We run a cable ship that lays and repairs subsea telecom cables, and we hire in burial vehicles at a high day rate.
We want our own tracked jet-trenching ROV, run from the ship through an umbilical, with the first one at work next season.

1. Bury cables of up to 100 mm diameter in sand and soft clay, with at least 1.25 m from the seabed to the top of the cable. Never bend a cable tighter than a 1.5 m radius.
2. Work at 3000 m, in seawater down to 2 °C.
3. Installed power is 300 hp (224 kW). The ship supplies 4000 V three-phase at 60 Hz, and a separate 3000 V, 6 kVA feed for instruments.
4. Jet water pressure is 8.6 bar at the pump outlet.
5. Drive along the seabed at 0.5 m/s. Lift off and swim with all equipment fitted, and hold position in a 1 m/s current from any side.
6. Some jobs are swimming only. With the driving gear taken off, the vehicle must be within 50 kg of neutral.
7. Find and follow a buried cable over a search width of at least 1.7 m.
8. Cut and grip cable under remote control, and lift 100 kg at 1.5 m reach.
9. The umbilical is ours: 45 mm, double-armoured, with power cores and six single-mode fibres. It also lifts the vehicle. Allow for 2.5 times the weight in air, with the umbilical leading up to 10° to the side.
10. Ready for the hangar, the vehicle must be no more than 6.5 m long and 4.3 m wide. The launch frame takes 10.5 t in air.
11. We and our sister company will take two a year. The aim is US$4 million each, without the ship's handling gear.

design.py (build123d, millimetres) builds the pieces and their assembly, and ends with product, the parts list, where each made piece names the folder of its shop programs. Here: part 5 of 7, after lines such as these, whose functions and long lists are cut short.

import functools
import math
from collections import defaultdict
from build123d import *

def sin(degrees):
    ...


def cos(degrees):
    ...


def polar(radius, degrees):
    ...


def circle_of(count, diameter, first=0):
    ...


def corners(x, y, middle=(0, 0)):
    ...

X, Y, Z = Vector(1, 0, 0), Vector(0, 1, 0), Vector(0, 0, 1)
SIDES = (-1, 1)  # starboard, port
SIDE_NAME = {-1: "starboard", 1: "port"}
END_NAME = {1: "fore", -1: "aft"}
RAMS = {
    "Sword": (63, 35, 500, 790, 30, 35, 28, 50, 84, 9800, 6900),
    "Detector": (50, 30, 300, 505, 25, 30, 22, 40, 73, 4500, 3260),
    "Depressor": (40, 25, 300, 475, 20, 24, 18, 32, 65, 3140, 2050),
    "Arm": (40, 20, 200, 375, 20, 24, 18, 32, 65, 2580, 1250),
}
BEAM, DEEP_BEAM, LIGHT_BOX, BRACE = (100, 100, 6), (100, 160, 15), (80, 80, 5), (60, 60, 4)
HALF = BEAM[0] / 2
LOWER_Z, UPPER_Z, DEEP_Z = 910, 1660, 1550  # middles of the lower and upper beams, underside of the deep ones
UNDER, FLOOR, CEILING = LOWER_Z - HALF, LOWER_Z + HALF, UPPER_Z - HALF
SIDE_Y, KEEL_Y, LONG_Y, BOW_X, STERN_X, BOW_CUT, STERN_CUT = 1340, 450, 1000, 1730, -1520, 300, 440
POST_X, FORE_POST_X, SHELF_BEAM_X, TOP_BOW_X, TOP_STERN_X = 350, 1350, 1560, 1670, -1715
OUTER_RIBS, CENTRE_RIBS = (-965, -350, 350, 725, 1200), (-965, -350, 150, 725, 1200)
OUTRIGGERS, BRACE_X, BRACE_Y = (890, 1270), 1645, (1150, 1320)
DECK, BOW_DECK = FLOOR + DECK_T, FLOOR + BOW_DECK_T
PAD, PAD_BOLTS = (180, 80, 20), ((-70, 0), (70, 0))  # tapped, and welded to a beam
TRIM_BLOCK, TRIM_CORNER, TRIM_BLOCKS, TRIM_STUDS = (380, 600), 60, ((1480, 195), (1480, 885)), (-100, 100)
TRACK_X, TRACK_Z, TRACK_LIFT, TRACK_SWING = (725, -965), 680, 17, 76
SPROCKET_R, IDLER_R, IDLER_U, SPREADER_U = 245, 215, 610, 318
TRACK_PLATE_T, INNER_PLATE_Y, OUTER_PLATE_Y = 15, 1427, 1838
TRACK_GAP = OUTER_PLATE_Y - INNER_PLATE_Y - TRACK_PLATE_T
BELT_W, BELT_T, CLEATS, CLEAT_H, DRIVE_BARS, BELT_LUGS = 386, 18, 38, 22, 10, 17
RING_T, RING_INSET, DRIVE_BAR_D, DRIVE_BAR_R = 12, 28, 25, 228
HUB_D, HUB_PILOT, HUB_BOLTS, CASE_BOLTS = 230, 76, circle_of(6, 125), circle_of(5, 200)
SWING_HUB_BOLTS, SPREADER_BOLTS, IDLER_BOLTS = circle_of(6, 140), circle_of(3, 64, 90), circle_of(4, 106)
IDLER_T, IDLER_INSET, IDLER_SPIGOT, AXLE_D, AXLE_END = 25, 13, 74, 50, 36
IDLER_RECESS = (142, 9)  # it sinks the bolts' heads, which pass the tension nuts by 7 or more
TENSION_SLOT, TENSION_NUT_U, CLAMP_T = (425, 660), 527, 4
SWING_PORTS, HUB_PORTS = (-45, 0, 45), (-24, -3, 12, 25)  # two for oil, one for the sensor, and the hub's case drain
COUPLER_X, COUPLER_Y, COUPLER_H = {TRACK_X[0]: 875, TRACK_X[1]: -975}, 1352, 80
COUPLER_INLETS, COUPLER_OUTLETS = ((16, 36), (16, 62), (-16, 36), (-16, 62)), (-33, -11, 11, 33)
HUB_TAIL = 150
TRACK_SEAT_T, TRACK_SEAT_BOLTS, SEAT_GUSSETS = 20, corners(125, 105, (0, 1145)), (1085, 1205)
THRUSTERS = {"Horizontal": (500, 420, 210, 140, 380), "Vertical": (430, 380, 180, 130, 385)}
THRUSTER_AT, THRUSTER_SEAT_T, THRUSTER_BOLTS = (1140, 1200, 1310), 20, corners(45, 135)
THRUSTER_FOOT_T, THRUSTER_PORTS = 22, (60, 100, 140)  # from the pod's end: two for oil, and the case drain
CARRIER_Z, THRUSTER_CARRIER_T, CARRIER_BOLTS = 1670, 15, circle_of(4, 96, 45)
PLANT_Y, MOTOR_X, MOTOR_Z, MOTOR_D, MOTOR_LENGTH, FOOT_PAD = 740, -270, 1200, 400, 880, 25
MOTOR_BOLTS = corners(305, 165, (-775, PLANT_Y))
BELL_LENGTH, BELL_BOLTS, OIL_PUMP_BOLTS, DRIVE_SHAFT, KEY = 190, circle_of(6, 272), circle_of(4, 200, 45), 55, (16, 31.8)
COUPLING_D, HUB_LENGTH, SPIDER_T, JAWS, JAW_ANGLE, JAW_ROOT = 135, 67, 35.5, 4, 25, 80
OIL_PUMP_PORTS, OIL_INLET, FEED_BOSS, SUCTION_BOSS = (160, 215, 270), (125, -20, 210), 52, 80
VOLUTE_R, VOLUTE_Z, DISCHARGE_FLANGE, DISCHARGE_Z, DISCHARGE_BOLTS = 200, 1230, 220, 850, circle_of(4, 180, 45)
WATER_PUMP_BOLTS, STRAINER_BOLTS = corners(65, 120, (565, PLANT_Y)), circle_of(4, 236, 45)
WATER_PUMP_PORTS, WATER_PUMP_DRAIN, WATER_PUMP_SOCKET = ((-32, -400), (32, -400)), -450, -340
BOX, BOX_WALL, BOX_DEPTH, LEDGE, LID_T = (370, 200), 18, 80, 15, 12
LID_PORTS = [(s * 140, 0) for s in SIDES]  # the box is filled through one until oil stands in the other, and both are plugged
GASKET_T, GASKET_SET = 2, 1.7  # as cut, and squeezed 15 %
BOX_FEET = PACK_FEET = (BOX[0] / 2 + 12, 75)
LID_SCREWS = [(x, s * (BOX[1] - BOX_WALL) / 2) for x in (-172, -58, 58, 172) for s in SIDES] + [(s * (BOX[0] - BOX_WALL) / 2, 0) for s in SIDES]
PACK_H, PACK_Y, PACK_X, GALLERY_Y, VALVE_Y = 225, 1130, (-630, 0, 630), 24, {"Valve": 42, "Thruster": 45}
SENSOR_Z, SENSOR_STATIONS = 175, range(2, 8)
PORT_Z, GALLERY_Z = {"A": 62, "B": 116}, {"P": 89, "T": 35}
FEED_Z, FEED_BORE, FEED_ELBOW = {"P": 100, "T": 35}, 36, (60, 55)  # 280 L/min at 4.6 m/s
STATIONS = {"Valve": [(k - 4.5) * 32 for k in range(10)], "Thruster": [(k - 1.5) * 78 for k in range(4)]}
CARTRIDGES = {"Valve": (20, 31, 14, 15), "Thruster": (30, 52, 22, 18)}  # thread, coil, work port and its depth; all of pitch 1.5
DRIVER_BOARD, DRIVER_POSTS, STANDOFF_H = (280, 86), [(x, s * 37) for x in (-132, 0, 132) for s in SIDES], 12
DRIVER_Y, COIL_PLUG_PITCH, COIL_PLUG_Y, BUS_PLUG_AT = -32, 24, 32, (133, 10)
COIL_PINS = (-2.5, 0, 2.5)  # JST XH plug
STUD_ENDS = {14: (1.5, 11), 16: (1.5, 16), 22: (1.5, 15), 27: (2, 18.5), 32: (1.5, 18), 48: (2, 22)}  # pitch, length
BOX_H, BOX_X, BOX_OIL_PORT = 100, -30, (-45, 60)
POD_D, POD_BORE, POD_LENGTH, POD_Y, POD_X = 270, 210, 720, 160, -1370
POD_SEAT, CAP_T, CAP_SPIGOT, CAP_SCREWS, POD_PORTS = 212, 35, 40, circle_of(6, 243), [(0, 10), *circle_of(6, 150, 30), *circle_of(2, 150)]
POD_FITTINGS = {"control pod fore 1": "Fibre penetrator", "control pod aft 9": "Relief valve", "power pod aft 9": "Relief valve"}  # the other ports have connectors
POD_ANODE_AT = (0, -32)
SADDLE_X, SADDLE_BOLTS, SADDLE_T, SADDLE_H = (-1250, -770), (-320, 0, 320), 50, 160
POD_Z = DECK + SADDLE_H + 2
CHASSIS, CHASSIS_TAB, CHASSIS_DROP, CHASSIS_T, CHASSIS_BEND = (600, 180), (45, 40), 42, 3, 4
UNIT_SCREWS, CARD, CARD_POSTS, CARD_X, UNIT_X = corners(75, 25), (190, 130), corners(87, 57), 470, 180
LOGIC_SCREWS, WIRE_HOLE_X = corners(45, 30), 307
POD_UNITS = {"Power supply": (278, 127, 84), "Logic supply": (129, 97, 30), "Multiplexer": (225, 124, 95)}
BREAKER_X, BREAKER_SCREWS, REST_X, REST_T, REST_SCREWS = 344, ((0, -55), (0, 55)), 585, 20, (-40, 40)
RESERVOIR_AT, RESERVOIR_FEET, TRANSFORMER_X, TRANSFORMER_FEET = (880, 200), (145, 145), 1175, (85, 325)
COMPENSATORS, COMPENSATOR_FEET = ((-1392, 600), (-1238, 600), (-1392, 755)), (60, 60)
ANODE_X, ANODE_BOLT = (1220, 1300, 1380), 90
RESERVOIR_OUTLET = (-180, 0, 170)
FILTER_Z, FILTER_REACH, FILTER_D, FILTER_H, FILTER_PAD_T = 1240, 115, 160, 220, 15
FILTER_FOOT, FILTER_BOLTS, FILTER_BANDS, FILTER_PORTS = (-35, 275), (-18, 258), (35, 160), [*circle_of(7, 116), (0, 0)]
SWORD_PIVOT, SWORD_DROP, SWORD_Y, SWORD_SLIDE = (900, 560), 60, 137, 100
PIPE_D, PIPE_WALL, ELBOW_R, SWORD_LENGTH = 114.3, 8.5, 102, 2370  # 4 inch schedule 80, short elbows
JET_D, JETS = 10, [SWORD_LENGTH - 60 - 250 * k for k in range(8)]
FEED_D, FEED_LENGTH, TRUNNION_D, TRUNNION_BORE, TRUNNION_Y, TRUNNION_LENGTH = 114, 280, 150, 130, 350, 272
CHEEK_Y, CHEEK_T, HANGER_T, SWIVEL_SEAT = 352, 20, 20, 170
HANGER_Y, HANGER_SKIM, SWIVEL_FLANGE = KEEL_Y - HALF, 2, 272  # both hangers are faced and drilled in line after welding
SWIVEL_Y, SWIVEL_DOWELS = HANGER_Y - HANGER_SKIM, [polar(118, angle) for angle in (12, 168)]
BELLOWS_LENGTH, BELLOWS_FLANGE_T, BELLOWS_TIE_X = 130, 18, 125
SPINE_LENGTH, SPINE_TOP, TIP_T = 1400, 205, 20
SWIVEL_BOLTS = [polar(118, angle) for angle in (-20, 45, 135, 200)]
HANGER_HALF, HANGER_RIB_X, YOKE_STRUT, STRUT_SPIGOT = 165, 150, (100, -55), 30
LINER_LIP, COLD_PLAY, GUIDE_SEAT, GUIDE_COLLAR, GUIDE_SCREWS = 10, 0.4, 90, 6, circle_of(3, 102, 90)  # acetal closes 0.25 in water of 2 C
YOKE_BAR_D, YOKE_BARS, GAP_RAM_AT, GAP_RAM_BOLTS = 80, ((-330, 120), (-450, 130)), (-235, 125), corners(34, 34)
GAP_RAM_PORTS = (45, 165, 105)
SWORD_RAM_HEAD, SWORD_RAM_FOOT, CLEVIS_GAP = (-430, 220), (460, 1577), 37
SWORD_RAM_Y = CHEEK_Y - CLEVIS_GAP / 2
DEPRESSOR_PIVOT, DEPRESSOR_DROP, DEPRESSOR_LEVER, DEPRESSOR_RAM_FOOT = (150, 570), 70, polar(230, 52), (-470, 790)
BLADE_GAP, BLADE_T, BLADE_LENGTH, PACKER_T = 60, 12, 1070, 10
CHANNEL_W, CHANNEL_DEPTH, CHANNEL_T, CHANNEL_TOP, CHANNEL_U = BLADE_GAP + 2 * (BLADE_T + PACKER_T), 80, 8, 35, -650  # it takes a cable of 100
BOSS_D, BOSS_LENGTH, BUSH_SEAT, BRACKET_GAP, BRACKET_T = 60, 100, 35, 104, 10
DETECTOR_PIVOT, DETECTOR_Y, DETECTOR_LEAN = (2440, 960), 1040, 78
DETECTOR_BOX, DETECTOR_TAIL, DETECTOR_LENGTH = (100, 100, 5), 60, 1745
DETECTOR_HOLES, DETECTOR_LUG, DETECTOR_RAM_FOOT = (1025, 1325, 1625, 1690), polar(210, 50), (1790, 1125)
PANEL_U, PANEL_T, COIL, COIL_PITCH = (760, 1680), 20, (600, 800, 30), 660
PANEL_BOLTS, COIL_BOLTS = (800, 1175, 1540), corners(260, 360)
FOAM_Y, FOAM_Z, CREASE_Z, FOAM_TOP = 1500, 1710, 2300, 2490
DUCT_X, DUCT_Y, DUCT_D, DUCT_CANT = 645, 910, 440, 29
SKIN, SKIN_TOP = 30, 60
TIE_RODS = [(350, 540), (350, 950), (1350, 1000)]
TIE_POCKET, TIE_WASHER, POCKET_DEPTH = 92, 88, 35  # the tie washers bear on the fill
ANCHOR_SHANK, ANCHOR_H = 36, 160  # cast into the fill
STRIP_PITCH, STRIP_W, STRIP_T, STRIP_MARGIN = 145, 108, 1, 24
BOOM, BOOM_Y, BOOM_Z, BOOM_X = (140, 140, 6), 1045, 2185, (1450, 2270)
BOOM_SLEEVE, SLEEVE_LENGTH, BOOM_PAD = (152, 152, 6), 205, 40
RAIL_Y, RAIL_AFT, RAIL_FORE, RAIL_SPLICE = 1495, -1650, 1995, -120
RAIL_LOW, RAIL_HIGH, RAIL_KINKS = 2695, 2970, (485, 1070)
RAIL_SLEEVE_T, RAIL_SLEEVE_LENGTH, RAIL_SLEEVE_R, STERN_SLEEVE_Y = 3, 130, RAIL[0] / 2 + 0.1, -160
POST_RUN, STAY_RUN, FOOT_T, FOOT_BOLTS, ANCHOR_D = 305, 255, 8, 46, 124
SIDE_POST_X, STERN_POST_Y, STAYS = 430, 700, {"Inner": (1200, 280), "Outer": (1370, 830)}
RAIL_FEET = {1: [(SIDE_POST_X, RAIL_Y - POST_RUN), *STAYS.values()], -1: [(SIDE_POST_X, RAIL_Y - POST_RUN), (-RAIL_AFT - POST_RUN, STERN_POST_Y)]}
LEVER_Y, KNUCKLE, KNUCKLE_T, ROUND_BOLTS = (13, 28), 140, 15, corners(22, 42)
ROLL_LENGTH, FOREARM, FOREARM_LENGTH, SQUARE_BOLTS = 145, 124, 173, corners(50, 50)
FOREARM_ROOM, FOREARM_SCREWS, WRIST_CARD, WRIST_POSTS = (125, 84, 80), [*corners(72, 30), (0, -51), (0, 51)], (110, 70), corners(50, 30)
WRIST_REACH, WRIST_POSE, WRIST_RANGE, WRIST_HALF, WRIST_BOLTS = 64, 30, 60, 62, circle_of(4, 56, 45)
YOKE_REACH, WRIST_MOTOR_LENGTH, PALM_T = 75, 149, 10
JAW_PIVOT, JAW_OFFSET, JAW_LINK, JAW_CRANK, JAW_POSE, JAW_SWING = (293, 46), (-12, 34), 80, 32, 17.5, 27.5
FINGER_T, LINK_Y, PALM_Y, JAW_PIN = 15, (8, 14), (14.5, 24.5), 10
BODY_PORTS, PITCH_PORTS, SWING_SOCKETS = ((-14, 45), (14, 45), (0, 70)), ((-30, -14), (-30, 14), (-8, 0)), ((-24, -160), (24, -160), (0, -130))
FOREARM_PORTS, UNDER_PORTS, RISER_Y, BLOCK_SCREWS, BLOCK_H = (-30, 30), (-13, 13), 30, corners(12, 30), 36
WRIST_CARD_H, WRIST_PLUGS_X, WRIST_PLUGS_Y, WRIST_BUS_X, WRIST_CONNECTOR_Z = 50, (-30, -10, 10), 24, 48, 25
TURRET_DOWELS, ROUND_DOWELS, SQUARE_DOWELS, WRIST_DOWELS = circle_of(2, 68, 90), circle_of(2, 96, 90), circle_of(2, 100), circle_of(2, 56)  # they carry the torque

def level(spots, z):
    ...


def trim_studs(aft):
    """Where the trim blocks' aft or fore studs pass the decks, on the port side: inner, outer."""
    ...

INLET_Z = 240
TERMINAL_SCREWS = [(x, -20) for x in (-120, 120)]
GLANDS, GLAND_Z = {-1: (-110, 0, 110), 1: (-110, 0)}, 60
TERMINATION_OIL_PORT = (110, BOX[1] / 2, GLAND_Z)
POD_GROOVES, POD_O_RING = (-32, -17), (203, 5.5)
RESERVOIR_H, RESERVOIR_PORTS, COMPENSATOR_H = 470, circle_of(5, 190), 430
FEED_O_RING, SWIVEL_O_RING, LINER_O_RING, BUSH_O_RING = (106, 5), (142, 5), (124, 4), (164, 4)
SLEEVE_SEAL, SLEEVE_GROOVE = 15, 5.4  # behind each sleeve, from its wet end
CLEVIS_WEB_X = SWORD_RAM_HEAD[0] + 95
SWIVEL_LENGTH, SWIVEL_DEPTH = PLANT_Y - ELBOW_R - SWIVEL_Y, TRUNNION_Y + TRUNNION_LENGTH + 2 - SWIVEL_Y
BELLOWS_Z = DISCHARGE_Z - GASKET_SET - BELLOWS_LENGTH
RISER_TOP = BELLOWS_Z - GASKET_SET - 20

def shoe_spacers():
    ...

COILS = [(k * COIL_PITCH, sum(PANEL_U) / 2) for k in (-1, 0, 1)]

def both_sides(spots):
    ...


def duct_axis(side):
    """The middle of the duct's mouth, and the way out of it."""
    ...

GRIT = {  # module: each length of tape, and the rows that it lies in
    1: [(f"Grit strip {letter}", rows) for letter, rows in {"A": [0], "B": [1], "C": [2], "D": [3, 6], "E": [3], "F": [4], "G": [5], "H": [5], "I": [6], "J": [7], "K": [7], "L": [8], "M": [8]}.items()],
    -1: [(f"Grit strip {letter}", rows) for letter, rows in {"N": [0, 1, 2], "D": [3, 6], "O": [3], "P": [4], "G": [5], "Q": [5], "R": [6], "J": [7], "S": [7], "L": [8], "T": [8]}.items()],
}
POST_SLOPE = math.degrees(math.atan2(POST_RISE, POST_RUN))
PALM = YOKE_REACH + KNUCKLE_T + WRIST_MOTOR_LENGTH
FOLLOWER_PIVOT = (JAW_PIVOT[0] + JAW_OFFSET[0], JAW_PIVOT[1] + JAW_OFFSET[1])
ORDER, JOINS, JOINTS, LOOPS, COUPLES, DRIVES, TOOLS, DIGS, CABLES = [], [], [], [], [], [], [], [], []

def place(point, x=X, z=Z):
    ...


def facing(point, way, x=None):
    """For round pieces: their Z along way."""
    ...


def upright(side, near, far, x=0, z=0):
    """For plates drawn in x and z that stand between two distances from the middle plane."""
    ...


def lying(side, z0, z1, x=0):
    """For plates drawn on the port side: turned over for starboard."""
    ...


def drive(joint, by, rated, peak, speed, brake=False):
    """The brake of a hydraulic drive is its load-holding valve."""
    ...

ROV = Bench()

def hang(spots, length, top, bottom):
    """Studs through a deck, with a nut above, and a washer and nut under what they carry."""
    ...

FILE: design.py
def fit_trim_blocks():
    ROV.step([ROV.add("Trim block", Pos(x, y, FLOOR)) for x, y in both_sides(TRIM_BLOCKS)], -Z, 220)
    for aft, deck in ((True, DECK), (False, BOW_DECK)):
        hang(both_sides(trim_studs(aft)), 690, deck, FLOOR - TRIM_BLOCK[1])


def fit_track(x, s):
    name = f"{END_NAME[1 if x > 0 else -1]} {SIDE_NAME[s]} track"
    out, ahead, up = Y * s, Vector(cos(TRACK_LIFT), 0, sin(TRACK_LIFT)), Vector(-sin(TRACK_LIFT), 0, cos(TRACK_LIFT))
    inside = INNER_PLATE_Y + TRACK_PLATE_T
    spot = lambda u, v, y: Vector(x, s * y, TRACK_Z) + ahead * u + up * v
    along = lambda u, y: place(spot(u, 0, y), ahead, out)  # for round pieces, their Z outboard
    flat = lambda u, near, far: place(spot(u, 0, far if s > 0 else near), ahead, -Y)  # for plates drawn in u and v

    module = ROV.hinge(name + " swing", spot(0, 0, INNER_PLATE_Y), Y, (0, TRACK_SWING))
    actuator = [ROV.add("Track actuator", place(spot(0, 0, INNER_PLATE_Y), X * -s, out)), module.add("Track actuator shaft", along(0, INNER_PLATE_Y))]
    ROV.step(actuator, path=[(0, 0, -95), out * 600])
    ROV.bolts(16, 40, [(x + a, s * y, UNDER - TRACK_SEAT_T - 20) for a, y in TRACK_SEAT_BOLTS], -Z)
    ROV.ports(name + " swing", [(x + a, s * 975, TRACK_Z) for a in SWING_PORTS], -out)
    drive(name + " swing", actuator, 4400, 10500, 10, True)

    def side_plate(which, y):
        group = module.aside()
        side = group.put(f"{which} track plate", flat(0, y, y + TRACK_PLATE_T))
        group.put("Tension nut", place(spot(TENSION_NUT_U, 0, y + TRACK_PLATE_T / 2), up, ahead), out, 30, weld=[side])
        return group

    def tie(bench, face, way):
        bench.bolts(12, 40, [spot(SPREADER_U + u, v, face) for u, v in SPREADER_BOLTS], way)
        bench.standard("Bolt M12x80", "ISO4017 M12x80", [facing(spot(IDLER_U - AXLE_END / 2 - 80, 0, face - way.dot(out) * TRACK_PLATE_T / 2), -ahead, up)], -ahead, 67)
        bench.put("Axle clamp", facing(spot(IDLER_U, 0, face), way), way, 20)
        bench.bolts(16, 30, [spot(IDLER_U, 0, face) + way * CLAMP_T], way)

    arm = side_plate("Inner", INNER_PLATE_Y)
    arm.put("Track spreader", place(spot(SPREADER_U, 0, inside), out, up), out, 30)
    arm.put("Idler axle", along(IDLER_U, inside), out, 30)
    tie(arm, INNER_PLATE_Y, -out)
    module.fit(arm, name + " arm", out, 100)
    module.bolts(16, 40, [spot(u, v, inside) for u, v in SWING_HUB_BOLTS], out)

    def idler_disc(bench, y, way):
        face = spot(IDLER_U, 0, y)
        wheel = bench.put("Idler disc", place(face - way * IDLER_T, ahead, way), way, 70)
        bench.washered(10, 40, [face + ahead * u + up * v - way * IDLER_RECESS[1] for u, v in IDLER_BOLTS], way)
        return wheel

    wheels = module.aside()
    sprocket = wheels.hinge(name, spot(0, 0, inside), Y)
    face = OUTER_PLATE_Y - RING_INSET - RING_T
    ring = sprocket.put("Outer sprocket ring", along(0, face))
    bars = [sprocket.add("Drive bar", place(spot(u, v, face), -out), weld=[ring]) for u, v in circle_of(DRIVE_BARS, 2 * DRIVE_BAR_R)]
    sprocket.step(bars, -out, 30)
    sprocket.put("Inner sprocket ring", along(0, inside + RING_INSET), -out, 30, weld=bars)
    motor = [module.add("Hub motor shaft", along(0, inside)), sprocket.add("Hub motor case", along(0, inside))]
    sprocket.step(motor, -out, 440)
    sprocket.bolts(10, 30, [spot(u, v, face + RING_T) for u, v in CASE_BOLTS], out)
    module.ports(name, [spot(u, 14, OUTER_PLATE_Y + TRACK_PLATE_T + 14) for u in HUB_PORTS], up)
    drive(name, motor, 1500, 1900, 138, True)

    # On the bench the endless belt is laid slack over the sprocket, and the idler's discs close on its lugs from both sides; it is drawn tight
    # Belt and wheels go on as one, and the idler is then screwed forward.
    edge = inside + (TRACK_GAP - BELT_W) / 2
    belt = wheels.add("Track belt", flat(0, edge, edge + BELT_W))
    wheels.step([belt], in_place="wound")
    idler = wheels.hinge(name + " idler", spot(IDLER_U, 0, inside), Y)
    hub = idler.aside()
    hub.put("Idler hub", along(IDLER_U, inside))
    idler_disc(hub, inside + IDLER_INSET, -out)
    wheels.fit(hub, name + " idler", -out, 430)
    wheel = idler_disc(idler, OUTER_PLATE_Y - IDLER_INSET, out)
    COUPLES.append({"follows": name + " idler", "drive": name, "between": [wheel, ring], "belt": belt})
    module.fit(wheels, name + " belt and wheels", out, 430 + HUB_TAIL)
    module.fit(side_plate("Outer", OUTER_PLATE_Y), name + " outer plate", out, 100)
    module.bolts(12, 40, [spot(u, v, OUTER_PLATE_Y + TRACK_PLATE_T) for u, v in HUB_BOLTS], out)
    tie(module, OUTER_PLATE_Y + TRACK_PLATE_T, out)

    end, seat = (1 if x > 0 else -1), Vector(COUPLER_X[x], s * COUPLER_Y, FLOOR + PAD[2])
    coupler = ROV.on(at=place(seat, X * end))
    coupler.put("Track coupler", Location(), Z, 20)
    coupler.bolts(12, 25, level(PAD_BOLTS, 10), Z)
    coupler.ports(name + " inlet", [(-54, y * s * end, z) for y, z in COUPLER_INLETS], -X)
    ROV.ports(name + " outlet", [seat + Vector(a, 0, COUPLER_H + 24) for a in COUPLER_OUTLETS], Z)


def carrier_place(end, s):
    mouth, up = duct_axis(s)
    middle = mouth - up * ((FOAM_TOP - CARRIER_Z) / cos(DUCT_CANT))
    return Vector(end * DUCT_X, middle.Y, middle.Z), up


def weld_thruster_seats(m):
    for end in SIDES:
        for s in SIDES:
            at = Rot(0, 0, 90 - 90 * end) * lying(s * end, CEILING - THRUSTER_SEAT_T, CEILING)
            ROV.put("Thruster seat", at, -Z, 100, weld=[m["outrigger", end * x, s] for x in OUTRIGGERS])
            top, up = carrier_place(end, s)
            at = place(top - up * THRUSTER_CARRIER_T, X * end, up) if s == end else place(top, X * end, -up)
            ROV.put("Thruster carrier", at, Z, 200, weld=[m["deep", end], m["outrigger", end * OUTRIGGERS[0], s]])


def fit_thruster(kind, end, s, at, **way_in):
    name, bench = f"{END_NAME[end]} {SIDE_NAME[s]} {kind.lower()} thruster", ROV.on(at=at)
    pod, rotor = bench.add(f"{kind} thruster pod"), bench.hinge(name, (0, 0, 0), Z).add(f"{kind} propeller")
    ROV.step([pod, bench.add(f"{kind} nozzle"), rotor], **way_in)
    *_, body, length = THRUSTERS[kind]
    bench.ports(name, [(-body / 2 - 20, 0, length - z) for z in THRUSTER_PORTS], -X)
    drive(name, [pod, rotor], *{"Horizontal": (260, 300), "Vertical": (160, 185)}[kind], 6600)
    return bench


def fit_horizontal_thrusters():
    for end in SIDES:
        for s in SIDES:
            x, y, z = THRUSTER_AT
            bench = fit_thruster("Horizontal", end, s, place((end * x, s * y, z), Z, (end, -s, 0)), path=[(0, 0, -5), (0, s * 800, 0)])
            foot = CEILING - THRUSTER_SEAT_T - THRUSTER_FOOT_T - z
            for e in SIDES:
                bench.bolts(12, 40, [(foot, a, b) for a, b in THRUSTER_BOLTS if b * e > 0], -X, Z * (e * 500))


def fit_vertical_thrusters():
    for end in SIDES:
        for s in SIDES:
            top, up = carrier_place(end, s)
            length = THRUSTERS["Vertical"][-1]
            bench = fit_thruster("Vertical", end, s, place(top + up * length, X.cross(up) * -s, -up), come=up, travel=1400)
            bench.bolts(10, 30, level(CARRIER_BOLTS, length + THRUSTER_CARRIER_T), Z)


def bolt_down(spots):
    ROV.bolts(16, 60, level(spots, DECK + FOOT_PAD), Z)
    ROV.nuts(16, level(spots, FLOOR), -Z)


def fit_power_unit(s):
    name = f"{SIDE_NAME[s]} power unit"
    unit = ROV.on(at=place((MOTOR_X, s * PLANT_Y, MOTOR_Z), Y, X)).aside()
    shaft = unit.hinge(name, (0, 0, 0), Z)
    motor = [unit.add("Motor"), shaft.add("Motor rotor")]
    unit.step(motor)
    ends = [place((0, 0, BELL_LENGTH / 2 - e * (HUB_LENGTH + SPIDER_T / 2)), X, Z * e) for e in SIDES]
    shaft.step([*[shaft.add("Coupling", at) for at in ends], shaft.add("Coupling spider", Pos(0, 0, (BELL_LENGTH - SPIDER_T) / 2))], Z, 100)
    unit.put("Bell housing", Location(), Z, 200)
    unit.bolts(12, 40, level(BELL_BOLTS, 20), Z)
    unit.step([unit.add("Oil pump"), shaft.add("Oil pump shaft")], Z, 110)
    for spot in level(OIL_PUMP_BOLTS, BELL_LENGTH + 24):
        unit.bolts(16, 50, [spot], Z)
    ROV.fit(unit, name, path=[(0, 0, 20), (-2200, 0, 0)])
    bolt_down([(x, s * y) for x, y in MOTOR_BOLTS])
    drive(name, motor, 595, 1200, 10800)
    unit.port(name + " power", (0, MOTOR_D / 2 + 32, -530), Z)
    unit.port(name + " oil", (0, MOTOR_D / 2 + 32, -740), -Z)
    unit.port(name + " suction", (-s * OIL_INLET[0], OIL_INLET[1], BELL_LENGTH + OIL_INLET[2]), X * -s)
    unit.port(name + " control", (0, 125, BELL_LENGTH + 114), -Z)
    unit.ports(name, [(0, 163, BELL_LENGTH + z) for z in OIL_PUMP_PORTS], Y)


def fit_water_pump(s):
    name = f"{SIDE_NAME[s]} water pump"
    unit = ROV.on(at=place((SWORD_PIVOT[0], s * PLANT_Y, VOLUTE_Z), Y, X)).aside()
    pump = [unit.add("Water pump"), unit.hinge(name, (0, 0, 0), Z).add("Impeller")]
    unit.step(pump)
    unit.put("Strainer", Pos(0, 0, INLET_Z), Z, 20)
    unit.bolts(8, 20, level(STRAINER_BOLTS, INLET_Z + 4), Z)
    ROV.fit(unit, name, Z, 900)
    bolt_down([(x, s * y) for x, y in WATER_PUMP_BOLTS])
    drive(name, pump, 267, 300, 14400)
    unit.ports(name, [(x, 100, z) for x, z in WATER_PUMP_PORTS], Y)
    unit.port(name + " drain", (0, 100, WATER_PUMP_DRAIN), Y)
    unit.port(name + " control", (0, 100, WATER_PUMP_SOCKET), Y)


def mount_card(bench, name, middle, posts, post="Standoff", height=STANDOFF_H):
    spots = [Vector(middle) + Vector(x, y) for x, y in posts]
    bench.step([bench.add(post, Pos(p)) for p in spots], Z, 10)
    bench.put(name, Pos(Vector(middle) + Z * height), Z, 100)
    bench.screws(3, 6, [p + Z * (height + 1.6) for p in spots], Z)


def screw_in(bench, fittings, way):
    """Fittings in one face, each (piece, point, name of its port or None)."""
    reach = {"Small adapter": 25, "Large adapter": 31, "Main adapter": 31, "Connector": 40, "Box connector": 40, "Fibre penetrator": 40, "Relief valve": 22, "Power gland": 44}
    for part, point, name in fittings:
        if name:
            bench.port(name, Vector(point) + way * reach[part], way)
    bench.step([bench.add(part, facing(point, way, Z.cross(way) if abs(way.Z) < 0.5 else X)) for part, point, _ in fittings], way, 21)


def close_box(box, height):
    box.put("Box gasket", Pos(0, 0, height), Z, 10)
    box.put("Box lid", Pos(0, 0, height + GASKET_SET), Z, 10)
    top = height + GASKET_SET + LID_T
    box.screws(6, 25, level(LID_SCREWS, top), Z)
    screw_in(box, [("Small plug", spot, None) for spot in level(LID_PORTS, top)], Z)


def seat_box(box, name, reach=None, **way_in):
    ROV.fit(box, name, **way_in)
    for spot in level(corners(*BOX_FEET), LEDGE):
        ROV.on(at=box.origin).screws(8, 25, [spot], Z, reach)


def fit_valve_pack(place_name, kind, x, works, s):
    """works: what each station moves, from aft; the spare ones are plugged."""
    name, works = f"{SIDE_NAME[s]} {place_name}", [w and (s < 0 or "{}" in w) and w.format(SIDE_NAME[s]) for w in works]
    pack, floor = ROV.on(at=place((x, s * PACK_Y, DECK), X * s)).aside(), PACK_H - BOX_DEPTH
    pack.put(f"{kind} manifold")
    valve, size = {"Valve": ("Cartridge valve", "Small"), "Thruster": ("Proportional valve", "Large")}[kind]
    pack.step([pack.add(valve, Pos(at, VALVE_Y[kind], floor)) for at in STATIONS[kind]], Z, 200)
    mount_card(pack, "Valve driver board", (0, DRIVER_Y, floor), DRIVER_POSTS)
    card, plugs = floor + STANDOFF_H, len(STATIONS["Valve"])
    for k, at in zip(range(0, plugs, plugs // (len(STATIONS[kind]) - 1) or 1), STATIONS[kind]):
        for pin in COIL_PINS:  # coil A, +24 V, coil B
            coil = (at + pin, VALVE_Y[kind] - CARTRIDGES[kind][1] / 2, floor + 55)
            pack.wire(1.5, (coil, -Y), to=(((k - (plugs - 1) / 2) * COIL_PLUG_PITCH + pin, DRIVER_Y + COIL_PLUG_Y, card + 9), Z))
    for e in SIDES:
        pack.wire(4, ((e * (BOX[0] / 2 - STUD_ENDS[16][1]), DRIVER_Y, floor + 45), X * -e), to=((e * BUS_PLUG_AT[0], DRIVER_Y + BUS_PLUG_AT[1], card + 12), Z))
    close_box(pack, PACK_H)
    fittings = []
    for k, (at, work) in enumerate(zip(STATIONS[kind][::s], works)):
        fittings += [(f"{size} {'adapter' if work else 'plug'}", (at, BOX[1] / 2, z), work and f"{work} station {line}") for line, z in PORT_Z.items()]
        fittings += [("Box connector", (at, BOX[1] / 2, SENSOR_Z), f"{work} station C" if work else f"{name} spare {k + 1}")] * (kind == "Valve" and k in SENSOR_STATIONS)
    screw_in(pack, fittings, Y)
    for end in SIDES:
        face, way = end * s * BOX[0] / 2, X * end * s
        oil = [((face, GALLERY_Y, z), f"{name} {line} {END_NAME[end]}") for line, z in GALLERY_Z.items()]
        lead = [("Box connector", (face, DRIVER_Y, floor + 45), f"{name} lead {END_NAME[end]}")]
        screw_in(pack, lead + [("Main plug", at, None) if x * end > 0 else ("Main adapter", at, port) for at, port in oil], way)
    for line, outlet in (("P", Z), ("T", X * s)) * (kind == "Thruster"):
        elbow = pack.on(at=place((0, -BOX[1] / 2, FEED_Z[line]), outlet, -Y))
        elbow.put("Feed elbow", Location(), Z, 26)
        elbow.port(f"{name} {line}", (FEED_ELBOW[1], 0, FEED_ELBOW[0]), X)
    seat_box(pack, name, PACK_H + 50, path=[(0, 0, 10), (0, s * 600, 0)])


def fit_terminals(box, name):
    floor = BOX_H - BOX_DEPTH
    box.put(name, Pos(0, TERMINAL_SCREWS[0][1], floor), Z, 100)
    box.screws(5, 14, level(TERMINAL_SCREWS, floor + 6), Z)
    close_box(box, BOX_H)


def fit_termination_box():
    box = ROV.on(at=Pos(BOX_X, 0, DECK)).aside()
    box.put("Termination box")
    fit_terminals(box, "Power terminals")
    for s, row in GLANDS.items():
        screw_in(box, [("Power gland", (x, s * BOX[1] / 2, GLAND_Z), f"termination {SIDE_NAME[s]} {k + 1}") for k, x in enumerate(row)], Y * s)
    screw_in(box, [("Small adapter", TERMINATION_OIL_PORT, "termination oil")], Y)
    seat_box(box, "termination box", path=[(0, 0, 10), (-2000, 0, 0)])

def wire_pod(chassis, unit):
    """Supplies and fibres; the tails of the other connectors are left out."""
    card, hole = CHASSIS_T + STANDOFF_H, WIRE_HOLE_X
    breaker = lambda y: ((BREAKER_X, y, CHASSIS_T + 60), Z)
    terminal = lambda y: ((UNIT_X - POD_UNITS[unit][0] / 2 + 8, y, CHASSIS_T + 18), Z)

    def tail(number):
        y, z = POD_PORTS[number - 1]
        return ((POD_LENGTH - CAP_SPIGOT + CAP_T - STUD_ENDS[16][1], y, CHASSIS_DROP + z), -X), (POD_LENGTH - 2 * CAP_SPIGOT - 10, y, CHASSIS_DROP + z)

    if unit == "Power supply":
        chassis.wire(6, *tail(1), (500, -10, 100), (380, -15, 105), to=breaker(-15))
        chassis.wire(6, *tail(2), (380, 50, 100), to=breaker(45))
        chassis.wire(6, breaker(-45), (310, -40, 108), (200, -22, 112), (85, -5, 112), (52, 0, 85), to=terminal(0))
        chassis.wire(6, breaker(15), (370, 28, 85), to=((CARD_X - 78, 45, card + 8), Z))
    else:
        logic = lambda y: ((CARD_X - POD_UNITS["Logic supply"][0] / 2 + 8, y, -18), -Z)
        computer = lambda y: ((CARD_X - 30, y, card + 50), Z)
        chassis.wire(6, *tail(4), (380, -50, 100), to=breaker(-45))
        chassis.wire(5, breaker(-15), (325, -10, 85), (hole, -5, 60), (hole, -5, 0), (335, -15, -35), (390, -20, -48), to=logic(-20))
        chassis.wire(5, logic(20), (390, 20, -48), (335, 15, -35), (hole, 5, 0), (hole, 8, 70), (380, 20, 110), to=computer(20))
        chassis.wire(5, computer(-20), (395, -25, 112), (250, -20, 116), (110, -20, 116), (78, -20, 98), to=terminal(-20))
        chassis.wire(3, *tail(1), (540, 0, 105), (400, 0, 126), (250, 8, 120), (110, 15, 116), (78, 20, 98), to=terminal(20))


def fit_pods():
    saddle = lambda x, z, up: place((x - up * SADDLE_T / 2, 0, z), Y, X * up)
    ROV.step([ROV.add("Pod saddle", saddle(x, DECK, 1)) for x in SADDLE_X], Z, 800)
    for s, name, unit, card in ((-1, "power pod", "Power supply", "Lamp dimmer board"), (1, "control pod", "Multiplexer", "Vehicle computer")):
        pod = ROV.aside()
        pod.put("Pod tube", place((POD_X, s * POD_Y, POD_Z), Y, X))
        for end in SIDES:
            at = place((POD_X + POD_LENGTH * (end > 0), s * POD_Y, POD_Z), Y * end, X * end)
            cap = pod.on(at=at).aside()
            cap.put("Pod cap")
            for z in POD_GROOVES:
                cap.o_ring(*POD_O_RING, (0, 0, z + 3.6), -Z, z + CAP_SPIGOT + 10)
            ports = [f"{name} {END_NAME[end]} {k + 1}" for k in range(len(POD_PORTS))]
            screw_in(cap, [(POD_FITTINGS.get(port, "Connector"), spot, port) for port, spot in zip(ports, level(POD_PORTS, CAP_T))], Z)
            cap.put("Pod anode", Pos(*POD_ANODE_AT, CAP_T), Z, 50)
            if end < 0:  # the electronics draw out through the open stern
                chassis = cap.on(at=place((0, -CHASSIS_DROP, -CAP_SPIGOT), -Z, Y))
                chassis.put("Pod chassis", Location(), X, 20)
                chassis.screws(6, 16, [(CHASSIS_T, y, 28) for y in (-30, 30)], X)
                chassis.put(unit, Pos(UNIT_X, 0, CHASSIS_T), Z, 20)
                chassis.screws(4, 8, [(UNIT_X + x, y, 0) for x, y in UNIT_SCREWS], -Z)
                chassis.put("Breaker block", Pos(BREAKER_X, 0, CHASSIS_T), Z, 20)
                chassis.screws(4, 12, [(BREAKER_X + x, y, 0) for x, y in BREAKER_SCREWS], -Z)
                chassis.put("Chassis rest", place((REST_X - REST_T / 2, 0, 0), Y, X), -Z, 20)
                chassis.screws(6, 20, [(REST_X, y, CHASSIS_T) for y in REST_SCREWS], Z)
                if s > 0:
                    chassis.put("Logic supply", place((CARD_X, 0, 0), X, -Z), -Z, 20)
                    chassis.screws(4, 8, [(CARD_X + x, y, CHASSIS_T) for x, y in LOGIC_SCREWS], Z)
                mount_card(chassis, card, (CARD_X, 0, CHASSIS_T), CARD_POSTS)
                wire_pod(chassis, unit)
            pod.fit(cap, f"{name} {END_NAME[end]} cap", X * end, 700 if end < 0 else 60)
            pod.on(at=at).screws(8, 50, level(CAP_SCREWS, CAP_T), Z)
        ROV.fit(pod, name, Z, 800)
    top = 2 * POD_Z - DECK
    ROV.step([ROV.add("Pod saddle", saddle(x, top, -1)) for x in SADDLE_X], Z, 800)
    spots = [(x, y) for x in SADDLE_X for y in SADDLE_BOLTS]
    ROV.studding(12, 360, level(spots, FLOOR + 360))
    ROV.step([ROV.add("Saddle washer", Pos(x, y, top)) for x, y in spots], Z, 40)
    ROV.nuts(12, level(spots, top + 3), Z)


def fit_tanks():
    for s in SIDES:
        x, y = RESERVOIR_AT[0], s * RESERVOIR_AT[1]
        ROV.put("Reservoir", Pos(x, y, DECK), Z, 800)
        ROV.bolts(10, 20, level(corners(*RESERVOIR_FEET, (x, y)), DECK + 10), Z)
        ROV.ports(f"{SIDE_NAME[s]} reservoir", [(x + a, y + s * b, DECK + RESERVOIR_H + 18) for a, b in [*RESERVOIR_PORTS, (0, 0)]], Z)
        ROV.port(f"{SIDE_NAME[s]} reservoir suction", Vector(x, y, DECK) + Vector(RESERVOIR_OUTLET), -X)
        post = ROV.on(at=Pos(POST_X + HALF + FILTER_PAD_T, s * SIDE_Y, FILTER_Z))
        post.step([post.add("Drain filter"), post.add("Filter bracket")], Y * s, 300)
        post.bolts(10, 20, [(8, 0, z) for z in FILTER_BOLTS], X)
        post.ports(f"{SIDE_NAME[s]} filter", [(FILTER_REACH + a, s * b, FILTER_H + 16) for a, b in FILTER_PORTS], Z)
        for which, (x, y) in zip(("aft", "fore", "outer"), COMPENSATORS):
            ROV.put("Compensator", Pos(x, s * y, DECK), Z, 800)
            ROV.bolts(8, 20, level(corners(*COMPENSATOR_FEET, (x, s * y)), DECK + 10), Z)
            ROV.ports(f"{which} {SIDE_NAME[s]} compensator", [(x + a, s * y, DECK + COMPENSATOR_H + 18) for a in (-35, 35)], Z)
        ROV.step([ROV.add("Anode", Pos(x, s * PLANT_Y, DECK)) for x in ANODE_X], Z, 60)
        ROV.bolts(8, 20, [(x, s * PLANT_Y + e * ANODE_BOLT, DECK + 10) for x in ANODE_X for e in SIDES], Z)
    ROV.put("Transformer", Pos(TRANSFORMER_X, 0, DECK), Z, 800)
    ROV.bolts(10, 20, level(corners(*TRANSFORMER_FEET, (TRANSFORMER_X, 0)), DECK + 10), Z)
    ROV.ports("transformer", [(TRANSFORMER_X, y, DECK + 430) for y in (-150, 150)], Z)


def weld_tool_lugs(m):
    for s in SIDES:
        m["hanger", s] = hanger = ROV.put("Sword hanger", place((SWORD_PIVOT[0], s * (HANGER_Y - HANGER_T), SWORD_PIVOT[1]), X * -s, Y * s), -Z, weld=[m["keel", s]])
        ribs = [place((SWORD_PIVOT[0] + e * HANGER_RIB_X - s * HANGER_T / 2, s * HANGER_Y, SWORD_PIVOT[1]), Y * s, X * s) for e in SIDES]
        ROV.step([ROV.add("Hanger rib", at, weld=[hanger, m["keel", s]]) for at in ribs], -Z, 400)
        for near in (CHEEK_Y, CHEEK_Y - CLEVIS_GAP - CHEEK_T):
            ROV.put("Sword ram lug", upright(s, near, near + CHEEK_T), X, 60, weld=[m["deep", 1]])
        ROV.put("Depressor hanger", upright(s, BRACKET_GAP / 2, BRACKET_GAP / 2 + BRACKET_T, *DEPRESSOR_PIVOT), -Z, 60, weld=[m["rib", x] for x in CENTRE_RIBS[1:3]])
        ROV.bossed("Depressor ram lug", s, BLADE_GAP / 2, BLADE_GAP / 2 + BLADE_T, "Depressor boss", [DEPRESSOR_RAM_FOOT], -Z, 100, [m["rib", CENTRE_RIBS[1]]])
        bracket = ROV.on(at=Pos(0, s * DETECTOR_Y, 0))
        roots = (("Detector bracket", -s, m["bow"]), ("Corner bracket", s, m["corner", s]))
        plates = [bracket.bossed(name, e, BRACKET_GAP / 2, BRACKET_GAP / 2 + BRACKET_T, "Long boss", [DETECTOR_RAM_FOOT], X, 200, [beam]) for name, e, beam in roots]
        bracket.put("Bracket tie", place((BOW_X + HALF + BRACKET_T, 0, UNDER + 20), Z, -X), -Z, 200, weld=[*plates, m["bow"]])
        bracket.put("Bracket tie", Pos(2100, 0, UNDER + 25), -Z, 60, weld=plates)


def bushed(bench, boss, middle):
    for s in SIDES:
        bench.put("Pivot bush", facing(Vector(middle) + Y * (s * BOSS_LENGTH / 2), Y * s), Y * s, 35, press=[boss])


def build_sword(yoke, s):
    out = Y * s
    sword = yoke.slide(f"{SIDE_NAME[s]} sword", (0, s * SWORD_Y, 0), out, (0, SWORD_SLIDE)).aside()
    blade = sword.put("Sword", place((-ELBOW_R, s * SWORD_Y, 0), -X, -Z if s < 0 else -Y))
    elbow = sword.put("Elbow", place((0, s * SWORD_Y, 0), -X, Z * -s), X, 30, weld=[blade])
    sword.put("Feed pipe", facing((0, s * (SWORD_Y + ELBOW_R), 0), out), out, 30, weld=[elbow])
    sword.put("Sword tip", facing((-ELBOW_R - SWORD_LENGTH, s * SWORD_Y, 0), -X), -X, 30, weld=[blade])
    DIGS.append(sword.put("Main plug", facing((-ELBOW_R - SWORD_LENGTH - TIP_T, s * SWORD_Y, 0), -X), -X, 25))
    lug = sword.put("Sword lug", upright(s, SWORD_Y - CHEEK_T / 2, SWORD_Y + CHEEK_T / 2), Z, 30, weld=[blade])
    guide = sword.on(at=place((YOKE_BARS[0][0], s * (SWORD_Y - CHEEK_T / 2), YOKE_BARS[0][1]), X * s, -out))
    guide.put("Guide bush", Location(), Z, 30, press=[lug])
    guide.screws(5, 16, level(GUIDE_SCREWS, GUIDE_COLLAR), Z)
    for way in (-Z, -out):
        sword.step([sword.add("Jet nozzle", facing(Vector(-ELBOW_R - x, s * SWORD_Y, 0) + way * (PIPE_D / 2), way)) for x in JETS], way, 15)
    sword.o_ring(*FEED_O_RING, (0, s * (SWORD_Y + ELBOW_R + FEED_LENGTH - 16.7), 0), out, 25)
    return sword


def fit_swords(m):
    base = ROV.on(at=Pos(SWORD_PIVOT[0], 0, SWORD_PIVOT[1]))
    yoke = base.hinge("sword depth", (0, 0, 0), -Y, (0, SWORD_DROP)).aside()
    fixed, rams = yoke.on("frame"), []
    yoke.step([yoke.add("Yoke bar", facing((x, 0, z), Y)) for x, z in YOKE_BARS] + [yoke.add("Yoke strut", facing((YOKE_STRUT[0], 0, YOKE_STRUT[1]), Y))])
    for s in SIDES:
        name, out, face = SIDE_NAME[s], Y * s, CHEEK_Y + CHEEK_T
        sword = build_sword(yoke, s)
        yoke.fit(sword, name + " sword", out, 320)

        side = yoke.aside()
        cheek = side.put("Yoke cheek", upright(s, CHEEK_Y, face))
        trunnion = side.put("Trunnion", facing((0, s * TRUNNION_Y, 0), out), out, 40, weld=[cheek])
        web = side.put("Clevis web", place((CLEVIS_WEB_X, s * CHEEK_Y, SWORD_RAM_HEAD[1] - 12), Z * s, X), -out, 30, weld=[cheek])
        side.put("Clevis plate", upright(s, CHEEK_Y - CLEVIS_GAP - CHEEK_T, CHEEK_Y - CLEVIS_GAP), -out, 30, weld=[web])
        liner = side.aside()
        liner.put("Trunnion liner", facing((0, s * (TRUNNION_Y + LINER_LIP), 0), out), press=[trunnion])
        liner.o_ring(*LINER_O_RING, (0, s * (TRUNNION_Y + TRUNNION_LENGTH - SLEEVE_SEAL), 0), out, 25)
        side.fit(liner, name + " liner", out, 290)
        side.o_ring(*SWIVEL_O_RING, (0, s * (TRUNNION_Y + TRUNNION_LENGTH - 26.7), 0), out, 35)
        yoke.fit(side, name + " cheek", out, 260)
        yoke.step([yoke.add("Tie washer", facing((x, s * face, z), out)) for x, z in YOKE_BARS], out, 20)
        yoke.bolts(20, 50, [(x, s * (face + 6), z) for x, z in YOKE_BARS], out)

        x, z = GAP_RAM_AT
        gap, rod_end = yoke.on(at=place((x, s * face, z), X * -s, out)), yoke.on(sword.body)
        pair = [gap.add("Gap cylinder"), gap.on(sword.body).add("Gap rod")]
        gap.step(pair, Z, 290)
        gap.bolts(8, 30, level(GAP_RAM_BOLTS, 15), Z)
        gap.ports(name + " gap", [(0, 36, at) for at in GAP_RAM_PORTS], Y)
        rod_end.nuts(16, [(x, s * (SWORD_Y - CHEEK_T / 2), z)], -out)
        drive(sword.body, pair, 17000, 18000, 20, True)  # pulling outward, against the water

        swivel = fixed.aside()
        housing = swivel.put("Swivel housing", place((0, s * SWIVEL_Y, 0), X * -s, out))
        elbow = swivel.put("Elbow", place((0, s * PLANT_Y, 0), -out, X * -s), out, 30, weld=[housing])
        riser = swivel.put("Riser", place((0, s * PLANT_Y, ELBOW_R), Z, X), Z, 30, weld=[elbow])
        swivel.put("Riser flange", Pos(0, s * PLANT_Y, RISER_TOP - SWORD_PIVOT[1]), Z, 30, weld=[riser])
        lining = swivel.aside()
        lining.put("Swivel bush", facing((0, s * SWIVEL_Y, 0), -out), press=[housing])
        lining.o_ring(*BUSH_O_RING, (0, s * (SWIVEL_Y + SWIVEL_DEPTH - SLEEVE_SEAL), 0), out, 25)
        swivel.fit(lining, name + " swivel bush", -out, 240)
        joint = swivel.on(at=Pos(0, s * PLANT_Y, -SWORD_PIVOT[1]))
        joint.put("Riser gasket", Pos(0, 0, BELLOWS_Z - GASKET_SET), Z, 20)
        joint.put("Expansion joint", Pos(0, 0, BELLOWS_Z), Z, 20)
        for e in SIDES:
            joint.bolts(16, 40, [(x, y, RISER_TOP) for x, y in DISCHARGE_BOLTS if x * e > 0], -Z, X * (e * 120))
        joint.put("Riser gasket", Pos(0, 0, DISCHARGE_Z - GASKET_SET), Z, 20)
        yoke.fit(swivel, name + " swivel", out, 260)

        foot = (SWORD_RAM_FOOT[0] - SWORD_PIVOT[0], s * SWORD_RAM_Y, SWORD_RAM_FOOT[1] - SWORD_PIVOT[1])
        head = (SWORD_RAM_HEAD[0], s * SWORD_RAM_Y, SWORD_RAM_HEAD[1])
        rams.append(fixed.ram("Sword", name + " sword ram", foot, head, yoke, 1, Z, 100))
        yoke.pin(30, 78, head, out)
    base.fit(yoke, "swords", -Z, 1100)
    for s in SIDES:
        base.bolts(16, 40, [(x, s * (SWIVEL_Y + 20), z) for x, z in SWIVEL_BOLTS], Y * s)
        base.dowels(12, 35, [(x, s * (SWIVEL_Y + 18), z) for x, z in SWIVEL_DOWELS], Y * s, [m["hanger", s]])
        for e in SIDES:
            ROV.bolts(16, 40, [(SWORD_PIVOT[0] + x, s * PLANT_Y + y, BELLOWS_Z + BELLOWS_LENGTH - BELLOWS_FLANGE_T) for x, y in DISCHARGE_BOLTS if x * e > 0], -Z, X * (e * 120))
        ROV.pin(30, 78, (SWORD_RAM_FOOT[0], s * SWORD_RAM_Y, SWORD_RAM_FOOT[1]), Y * -s)
    drive("sword depth", rams[0], 14000, 17000, 6, True)  # both cylinders; their cross-line valves relieve at 60 bar, so that the swords yield to a boulder before they bend


def fit_depressor():
    base = ROV.on(at=Pos(DEPRESSOR_PIVOT[0], 0, DEPRESSOR_PIVOT[1]))
    blade = base.hinge("depressor", (0, 0, 0), -Y, (0, DEPRESSOR_DROP)).aside()
    boss = blade.put("Pivot boss", facing((0, -BOSS_LENGTH / 2, 0), Y))
    face, wall = BLADE_GAP / 2 + BLADE_T, CHANNEL_W / 2
    for s in SIDES:
        side = blade.bossed("Depressor blade", s, BLADE_GAP / 2, face, "Depressor boss", [DEPRESSOR_LEVER], Y * s, 40, [boss])
        packer = blade.put("Depressor packer", upright(s, face, wall), Y * s, 30, weld=[side])
        DIGS.extend([packer, blade.put(f"{SIDE_NAME[s].capitalize()} depressor cheek", upright(s, wall, wall + CHANNEL_T), Y * s, 30, weld=[packer])])
    bushed(blade, boss, (0, 0, 0))
    shoe = blade.aside()
    for s in SIDES:
        shoe.put("Depressor shoe", upright(s, 0, wall), Y * s, 30)
    shoe.step([shoe.add("Shoe spacer", place((u, -wall, v), Y)) for u, v in shoe_spacers()], Y, CHANNEL_W + 2)
    blade.fit(shoe, "depressor shoe", (-1, 0, -2), 220)
    for s in SIDES:
        blade.sunk_screws(8, 25, [(u, s * (wall + CHANNEL_T), v) for u, v in shoe_spacers()], Y * s)
    foot, head = (DEPRESSOR_RAM_FOOT[0] - DEPRESSOR_PIVOT[0], 0, DEPRESSOR_RAM_FOOT[1] - DEPRESSOR_PIVOT[1]), (DEPRESSOR_LEVER[0], 0, DEPRESSOR_LEVER[1])
    ram = blade.on("frame").ram("Depressor", "depressor ram", foot, head, blade, -1, Z, 100)
    blade.pin(20, 85, head, Y)
    base.fit(blade, "depressor", -Z, 400)
    base.pin(25, 125, (0, 0, 0), Y)
    base.pin(20, 85, foot, Y)
    drive("depressor", ram, 2500, 2850, 6, True)


def fit_detector():
    x, z = DETECTOR_PIVOT
    base = ROV.on(at=Pos(x, 0, z) * Rot(0, -DETECTOR_LEAN, 0))
    frame = base.hinge("detector", (0, 0, 0), Y, (0, DETECTOR_LEAN)).aside()
    top = frame.put("Detector bar", place((DETECTOR_LENGTH - HALF, HALF - DETECTOR_Y, 0), Y))
    foot = (base.origin.inverse() * Pos(DETECTOR_RAM_FOOT[0], 0, DETECTOR_RAM_FOOT[1])).position
    eye, rams, bosses = RAMS["Detector"][5], [], {}
    for s in SIDES:
        side = frame.on(at=Pos(0, s * DETECTOR_Y, 0))
        arm = side.put("Detector arm", Pos(-DETECTOR_TAIL, 0, 0), Y * s, 30, weld=[top])
        side.crush_tubes(12, DETECTOR_BOX[1], [(u, 0, -HALF) for u in PANEL_BOLTS], arm)
        side.put("Detector arm cap", place((DETECTOR_LENGTH, 0, 0), Y, X), X, 30, weld=[arm])
        bosses[s] = side.put("Pivot boss", facing((0, -BOSS_LENGTH / 2, 0), Y), Y * s, 120, weld=[arm])
        for e in SIDES:
            side.put("Detector lug", upright(e, eye / 2 + 1, eye / 2 + 1 + BLADE_T), Z, 30, weld=[arm])
    frame.put("Detector panel", place((0, 0, -HALF), Y, -Z), -Z, 30)
    spots = [(u, s * DETECTOR_Y) for s in SIDES for u in PANEL_BOLTS]
    frame.bolts(12, 140, level(spots, HALF), Z)
    frame.step([frame.add("Coil knob", facing((u, y, -HALF - PANEL_T), -Z)) for u, y in spots], -Z, 30)
    frame.step([frame.add("Search coil", place((u - 30, y, -HALF - PANEL_T), Y, -Z)) for y, u in COILS], -Z, 30)
    spots = [(u + b - 30, y + a) for y, u in COILS for a, b in COIL_BOLTS]
    frame.washered(12, 70, level(spots, -HALF), Z)
    frame.step([frame.add("Coil knob", facing((u, y, -HALF - PANEL_T - COIL[2]), -Z)) for u, y in spots], -Z, 30)
    for k, (y, u) in enumerate(COILS):
        frame.port(f"coil {k + 1}", (u - 30 - COIL[1] / 2, y, -HALF - PANEL_T - COIL[2] / 2), -X)
    for s in SIDES:
        middle, head = Y * (s * DETECTOR_Y), (DETECTOR_LUG[0], s * DETECTOR_Y, DETECTOR_LUG[1])
        bushed(frame, bosses[s], middle)
        rams.append(frame.on("frame").ram("Detector", f"{SIDE_NAME[s]} detector ram", foot + middle, head, frame, 1, Z, 100))
        frame.pin(25, 57, head, Y * s)
    ROV.fit(frame, "detection frame", path=[(0, 0, 20), (1000, 0, 0)])
    for s in SIDES:
        at = (DETECTOR_RAM_FOOT[0], s * DETECTOR_Y, DETECTOR_RAM_FOOT[1])
        ROV.pin(25, 125, (x, s * DETECTOR_Y, z), Y * -s)
        ROV.pin(25, 125, at, Y * -s)
    drive("detector", rams[0], 5000, 8100, 8, True)  # both cylinders


def cap_boom(bench, tip, boom):
    """The sleeve and rubber pad on a boom's end; tip's X points out of it."""
    end = bench.on(at=tip)
    lip = end.put("Sleeve lip", place((BOOM_PAD - SLEEVE_LENGTH, 0, 0), Y, -X), X, 220)
    cuff = end.put("Boom sleeve", Pos(BOOM_PAD - SLEEVE_LENGTH, 0, 0), X, 220, weld=[boom, lip])
    return lambda later: later.on(at=tip).put("Boom pad", Location(), X, 60, glue=[cuff])


def rail_feet():
    """Each foot: its module, its middle, and the way in which its post leans."""
    for end in SIDES:
        for k, (x, y) in enumerate(RAIL_FEET[end]):
            for s in SIDES:
                yield end, k, Vector(end * x, s * y, FOAM_TOP), (X * end if k else Y * s)


def fit_buoyancy():
    for end in (-1, 1):
        name = END_NAME[end].capitalize()
        module = ROV.aside()
        turned_round = module.on(at=Rot(0, 0, 90 - 90 * end))
        shell = turned_round.put(f"{name} buoyancy skin")
        booms = []
        for s in SIDES * (end > 0):
            boom = module.aside()
            booms.append(boom.put("Boom", Pos(BOOM_X[0], s * BOOM_Y, BOOM_Z)))
            cap_boom(boom, Pos(BOOM_X[1], s * BOOM_Y, BOOM_Z), booms[-1])(boom)
            module.fit(boom, f"{SIDE_NAME[s]} bow boom", X, 300)
        anchors = [module.add("Rail anchor", place(at - Z * POCKET_DEPTH, lean), glue=[shell]) for e, _, at, lean in rail_feet() if e == end]
        module.step(anchors, Z, ANCHOR_H + 10)
        module.step([turned_round.add(f"{name} buoyancy fill", glue=[shell, *booms, *anchors])], in_place="poured")
        tape = [(strip, row, s) for strip, rows in GRIT[end] for row in rows for s in SIDES]
        module.step([turned_round.add(strip, lying(s, FOAM_TOP, FOAM_TOP + STRIP_T) * Pos(0, (row + 0.5) * STRIP_PITCH, 0), glue=[shell]) for strip, row, s in tape], Z, 20)
        ROV.fit(module, f"{END_NAME[end]} buoyancy", Z, 900)
    seat = FOAM_TOP - SKIN_TOP
    spots = [(end * x, y) for end in SIDES for x, y in both_sides(TIE_RODS)]
    for under, length in ((DEEP_Z, 970), (UPPER_Z - BEAM[1] / 2, 910)):
        these = [p for p in spots if (abs(p[0]) == POST_X) == (under == DEEP_Z)]
        ROV.studding(20, length, level(these, FOAM_TOP - 1))
        ROV.step([ROV.add("Tie washer", Pos(p)) for p in level(these, seat)], Z, 70)
        ROV.nuts(20, level(these, seat + 6), Z, 60)
        for spot in level(these, under):
            ROV.nuts(20, [spot], -Z, 36)


def fit_rail():
    rail = ROV.aside()
    stern = rail.put("Stern rail", Pos(0, 0, RAIL_LOW))
    bow = {-1: rail.put("Starboard rail", Pos(0, 0, RAIL_LOW), X, 100, weld=[stern])}
    bow[1] = rail.put("Port rail", Pos(0, 0, RAIL_LOW), Z, 100, weld=[stern, bow[-1]])
    splices = [((RAIL_SPLICE, s * RAIL_Y, RAIL_LOW), X, [stern, bow[s]]) for s in SIDES]
    for middle, along, tubes in (*splices, ((RAIL_FORE, 0, RAIL_HIGH), Y, list(bow.values())), ((RAIL_AFT, STERN_SLEEVE_Y, RAIL_LOW), Y, [stern])):
        for up in (Z, -Z):
            rail.put("Rail sleeve", place(Vector(middle) - along * (RAIL_SLEEVE_LENGTH / 2), up, along), up, 40, weld=tubes)
    heads = []
    for end, k, at, lean in rail_feet():
        top, tube = at + Z * FOOT_T, stern if end < 0 else bow[1 if at.Y > 0 else -1]
        if end > 0 and k:
            post = rail.put(f"{list(STAYS)[k - 1]} rail stay", place(top, X, -Y), -X, 60, weld=[tube])
        else:
            along = lean * cos(POST_SLOPE) + Z * sin(POST_SLOPE)
            post = rail.put("Rail post", place(top, along, lean.cross(Z)), -along, 60, weld=[tube])
        rail.put("Rail foot", place(at, lean), -Z, 30, weld=[post])
        heads += [top + lean.cross(Z) * s * FOOT_BOLTS for s in SIDES]
    ROV.fit(rail, "guard rail", Z, 300)
    ROV.bolts(10, 25, heads, Z)


def link_place(point, angle):
    """A link's own axes: X along it, raised by the angle."""
    return Pos(point[0], 0, point[1]) * Rot(0, -angle, 0)


def seen_from(bench, other, point):
    return (bench.origin.inverse() * other.origin * Pos(point[0], 0, point[1])).position


def fit_finger(palm, piston, name, s):
    """The upper finger, or the lower one turned half round."""
    jaw, tip = palm.on(at=Rot(90 - 90 * s, 0, 0)), polar(JAW_LINK, JAW_POSE)
    spot = lambda *points: Vector(sum(p[0] for p in points), 0, sum(p[1] for p in points))
    group = jaw.aside()
    crank = group.hinge(name + " crank", spot(JAW_PIVOT), -Y)
    link = group.hinge(name + " link", spot(FOLLOWER_PIVOT), -Y)
    finger = crank.hinge(name, spot(JAW_PIVOT, tip), -Y)
    link.loop(finger, spot(FOLLOWER_PIVOT, tip))
    jaw.on(piston.body).loop(crank, spot(JAW_PIVOT, (0, -JAW_CRANK)), type="slot", along=jaw.way(Z))
    finger.put("Finger", Pos(spot(JAW_PIVOT, tip)) * place((0, FINGER_T / 2, 0), X, -Y))
    for bench, part, pivot, pins in ((crank, "Jaw crank", JAW_PIVOT, (tip, (0, -JAW_CRANK))), (link, "Jaw link", FOLLOWER_PIVOT, (tip,))):
        plates = [bench.put(part, link_place(pivot, JAW_POSE) * upright(e, *LINK_Y), Y * e, 10) for e in SIDES]
        for at in pins:
            bench.dowels(JAW_PIN, 28, [spot(pivot, at) + Y * 14], Y, plates)
    jaw.fit(group, name, Z, 90)
    return jaw


def fit_hand(wrist, name, side):
    start = YOKE_REACH + KNUCKLE_T
    unit = wrist.on(at=place((start, 0, 0), Z, X))
    roll = wrist.hinge(name + " wrist roll", (PALM, 0, 0), X, (-180, 180))
    stroke = round(JAW_CRANK * sin(JAW_SWING), 1)
    piston = roll.slide(name + " jaw", (PALM, 0, 0), X, (-stroke, stroke))
    base = unit.put("Wrist base", Pos(0, 0, -KNUCKLE_T))
    cheeks = [wrist.put("Wrist cheek", upright(s, WRIST_HALF, WRIST_HALF + 10), -X, 30, weld=[base]) for s in SIDES]
    motor = [unit.add("Wrist motor"), unit.on(roll.body).add("Wrist rotor"), unit.on(piston.body).add("Jaw piston")]
    unit.step(motor, Z, 30)
    unit.dowels(8, 28, level(ROUND_DOWELS, -KNUCKLE_T), -Z, [base])
    unit.bolts(8, 30, level(ROUND_BOLTS, -KNUCKLE_T), -Z)
    unit.ports(name + " wrist motor", [(72, y * side, z) for y, z in BODY_PORTS], X)
    unit.ports(name + " jaw", [(-72, y * side, z) for y, z in BODY_PORTS[:2]], -X)
    piston.put("Crosshead", place((JAW_PIVOT[0], FINGER_T / 2, 0), X, -Y), X, 20)
    palm = roll.aside()
    flange = palm.put("Palm flange", place((PALM, 0, 0), Z, X))
    plates = [palm.put("Palm plate", upright(s, *PALM_Y), X, 30, weld=[flange]) for s in SIDES]
    roll.fit(palm, name + " palm", X, 90)
    roll.dowels(8, 24, [(PALM + PALM_T, y, z) for z, y in ROUND_DOWELS], X, [flange])
    roll.bolts(8, 20, [(PALM + PALM_T, y, z) for z, y in ROUND_BOLTS], X)
    for s, which in ((1, "upper"), (-1, "lower")):
        jaw = fit_finger(roll, piston, f"{name} {which} finger", s)
        for x, z in (JAW_PIVOT, FOLLOWER_PIVOT):
            jaw.dowels(JAW_PIN, 50, [(x, 25, z)], Y, plates)
    drive(roll.body, motor[:2], 140, 170, 90, True)
    drive(piston.body, motor[1:], 10000, 16800, 12, True)
    TOOLS.append({"on": plates[0], "at": wrist.point((JAW_PIVOT[0] + JAW_LINK + 60, 0, 0)), "payload_kg": 100})
    return cheeks


def wire_forearm(box, floor):
    """The coils' leads rise beside the board; the bus runs under it and round its ends."""
    card, z = floor + WRIST_CARD_H, WRIST_CONNECTOR_Z
    end, side = ((room + board) / 4 for room, board in zip(FOREARM_ROOM, WRIST_CARD))
    for x in WRIST_PLUGS_X:
        box.wire(2, ((x, side - 2, floor + BLOCK_H), Z), (x, side, card), (x, side - 1, card + 14), (x, side - 8, card + 20), to=((x, WRIST_PLUGS_Y, card + 9), Z))
    for s in SIDES:
        tail = (0, s * (FOREARM / 2 - STUD_ENDS[16][1]), z), Y * -s
        box.wire(2, tail, (s * 2, s * 24, z), (s * 20, s * 4, z), (s * WRIST_BUS_X, 0, z - 1), (s * end, 0, card + 2), (s * end, 0, card + 17), (s * (end - 6), 0, card + 23), to=((s * WRIST_BUS_X, 0, card + 14), Z))
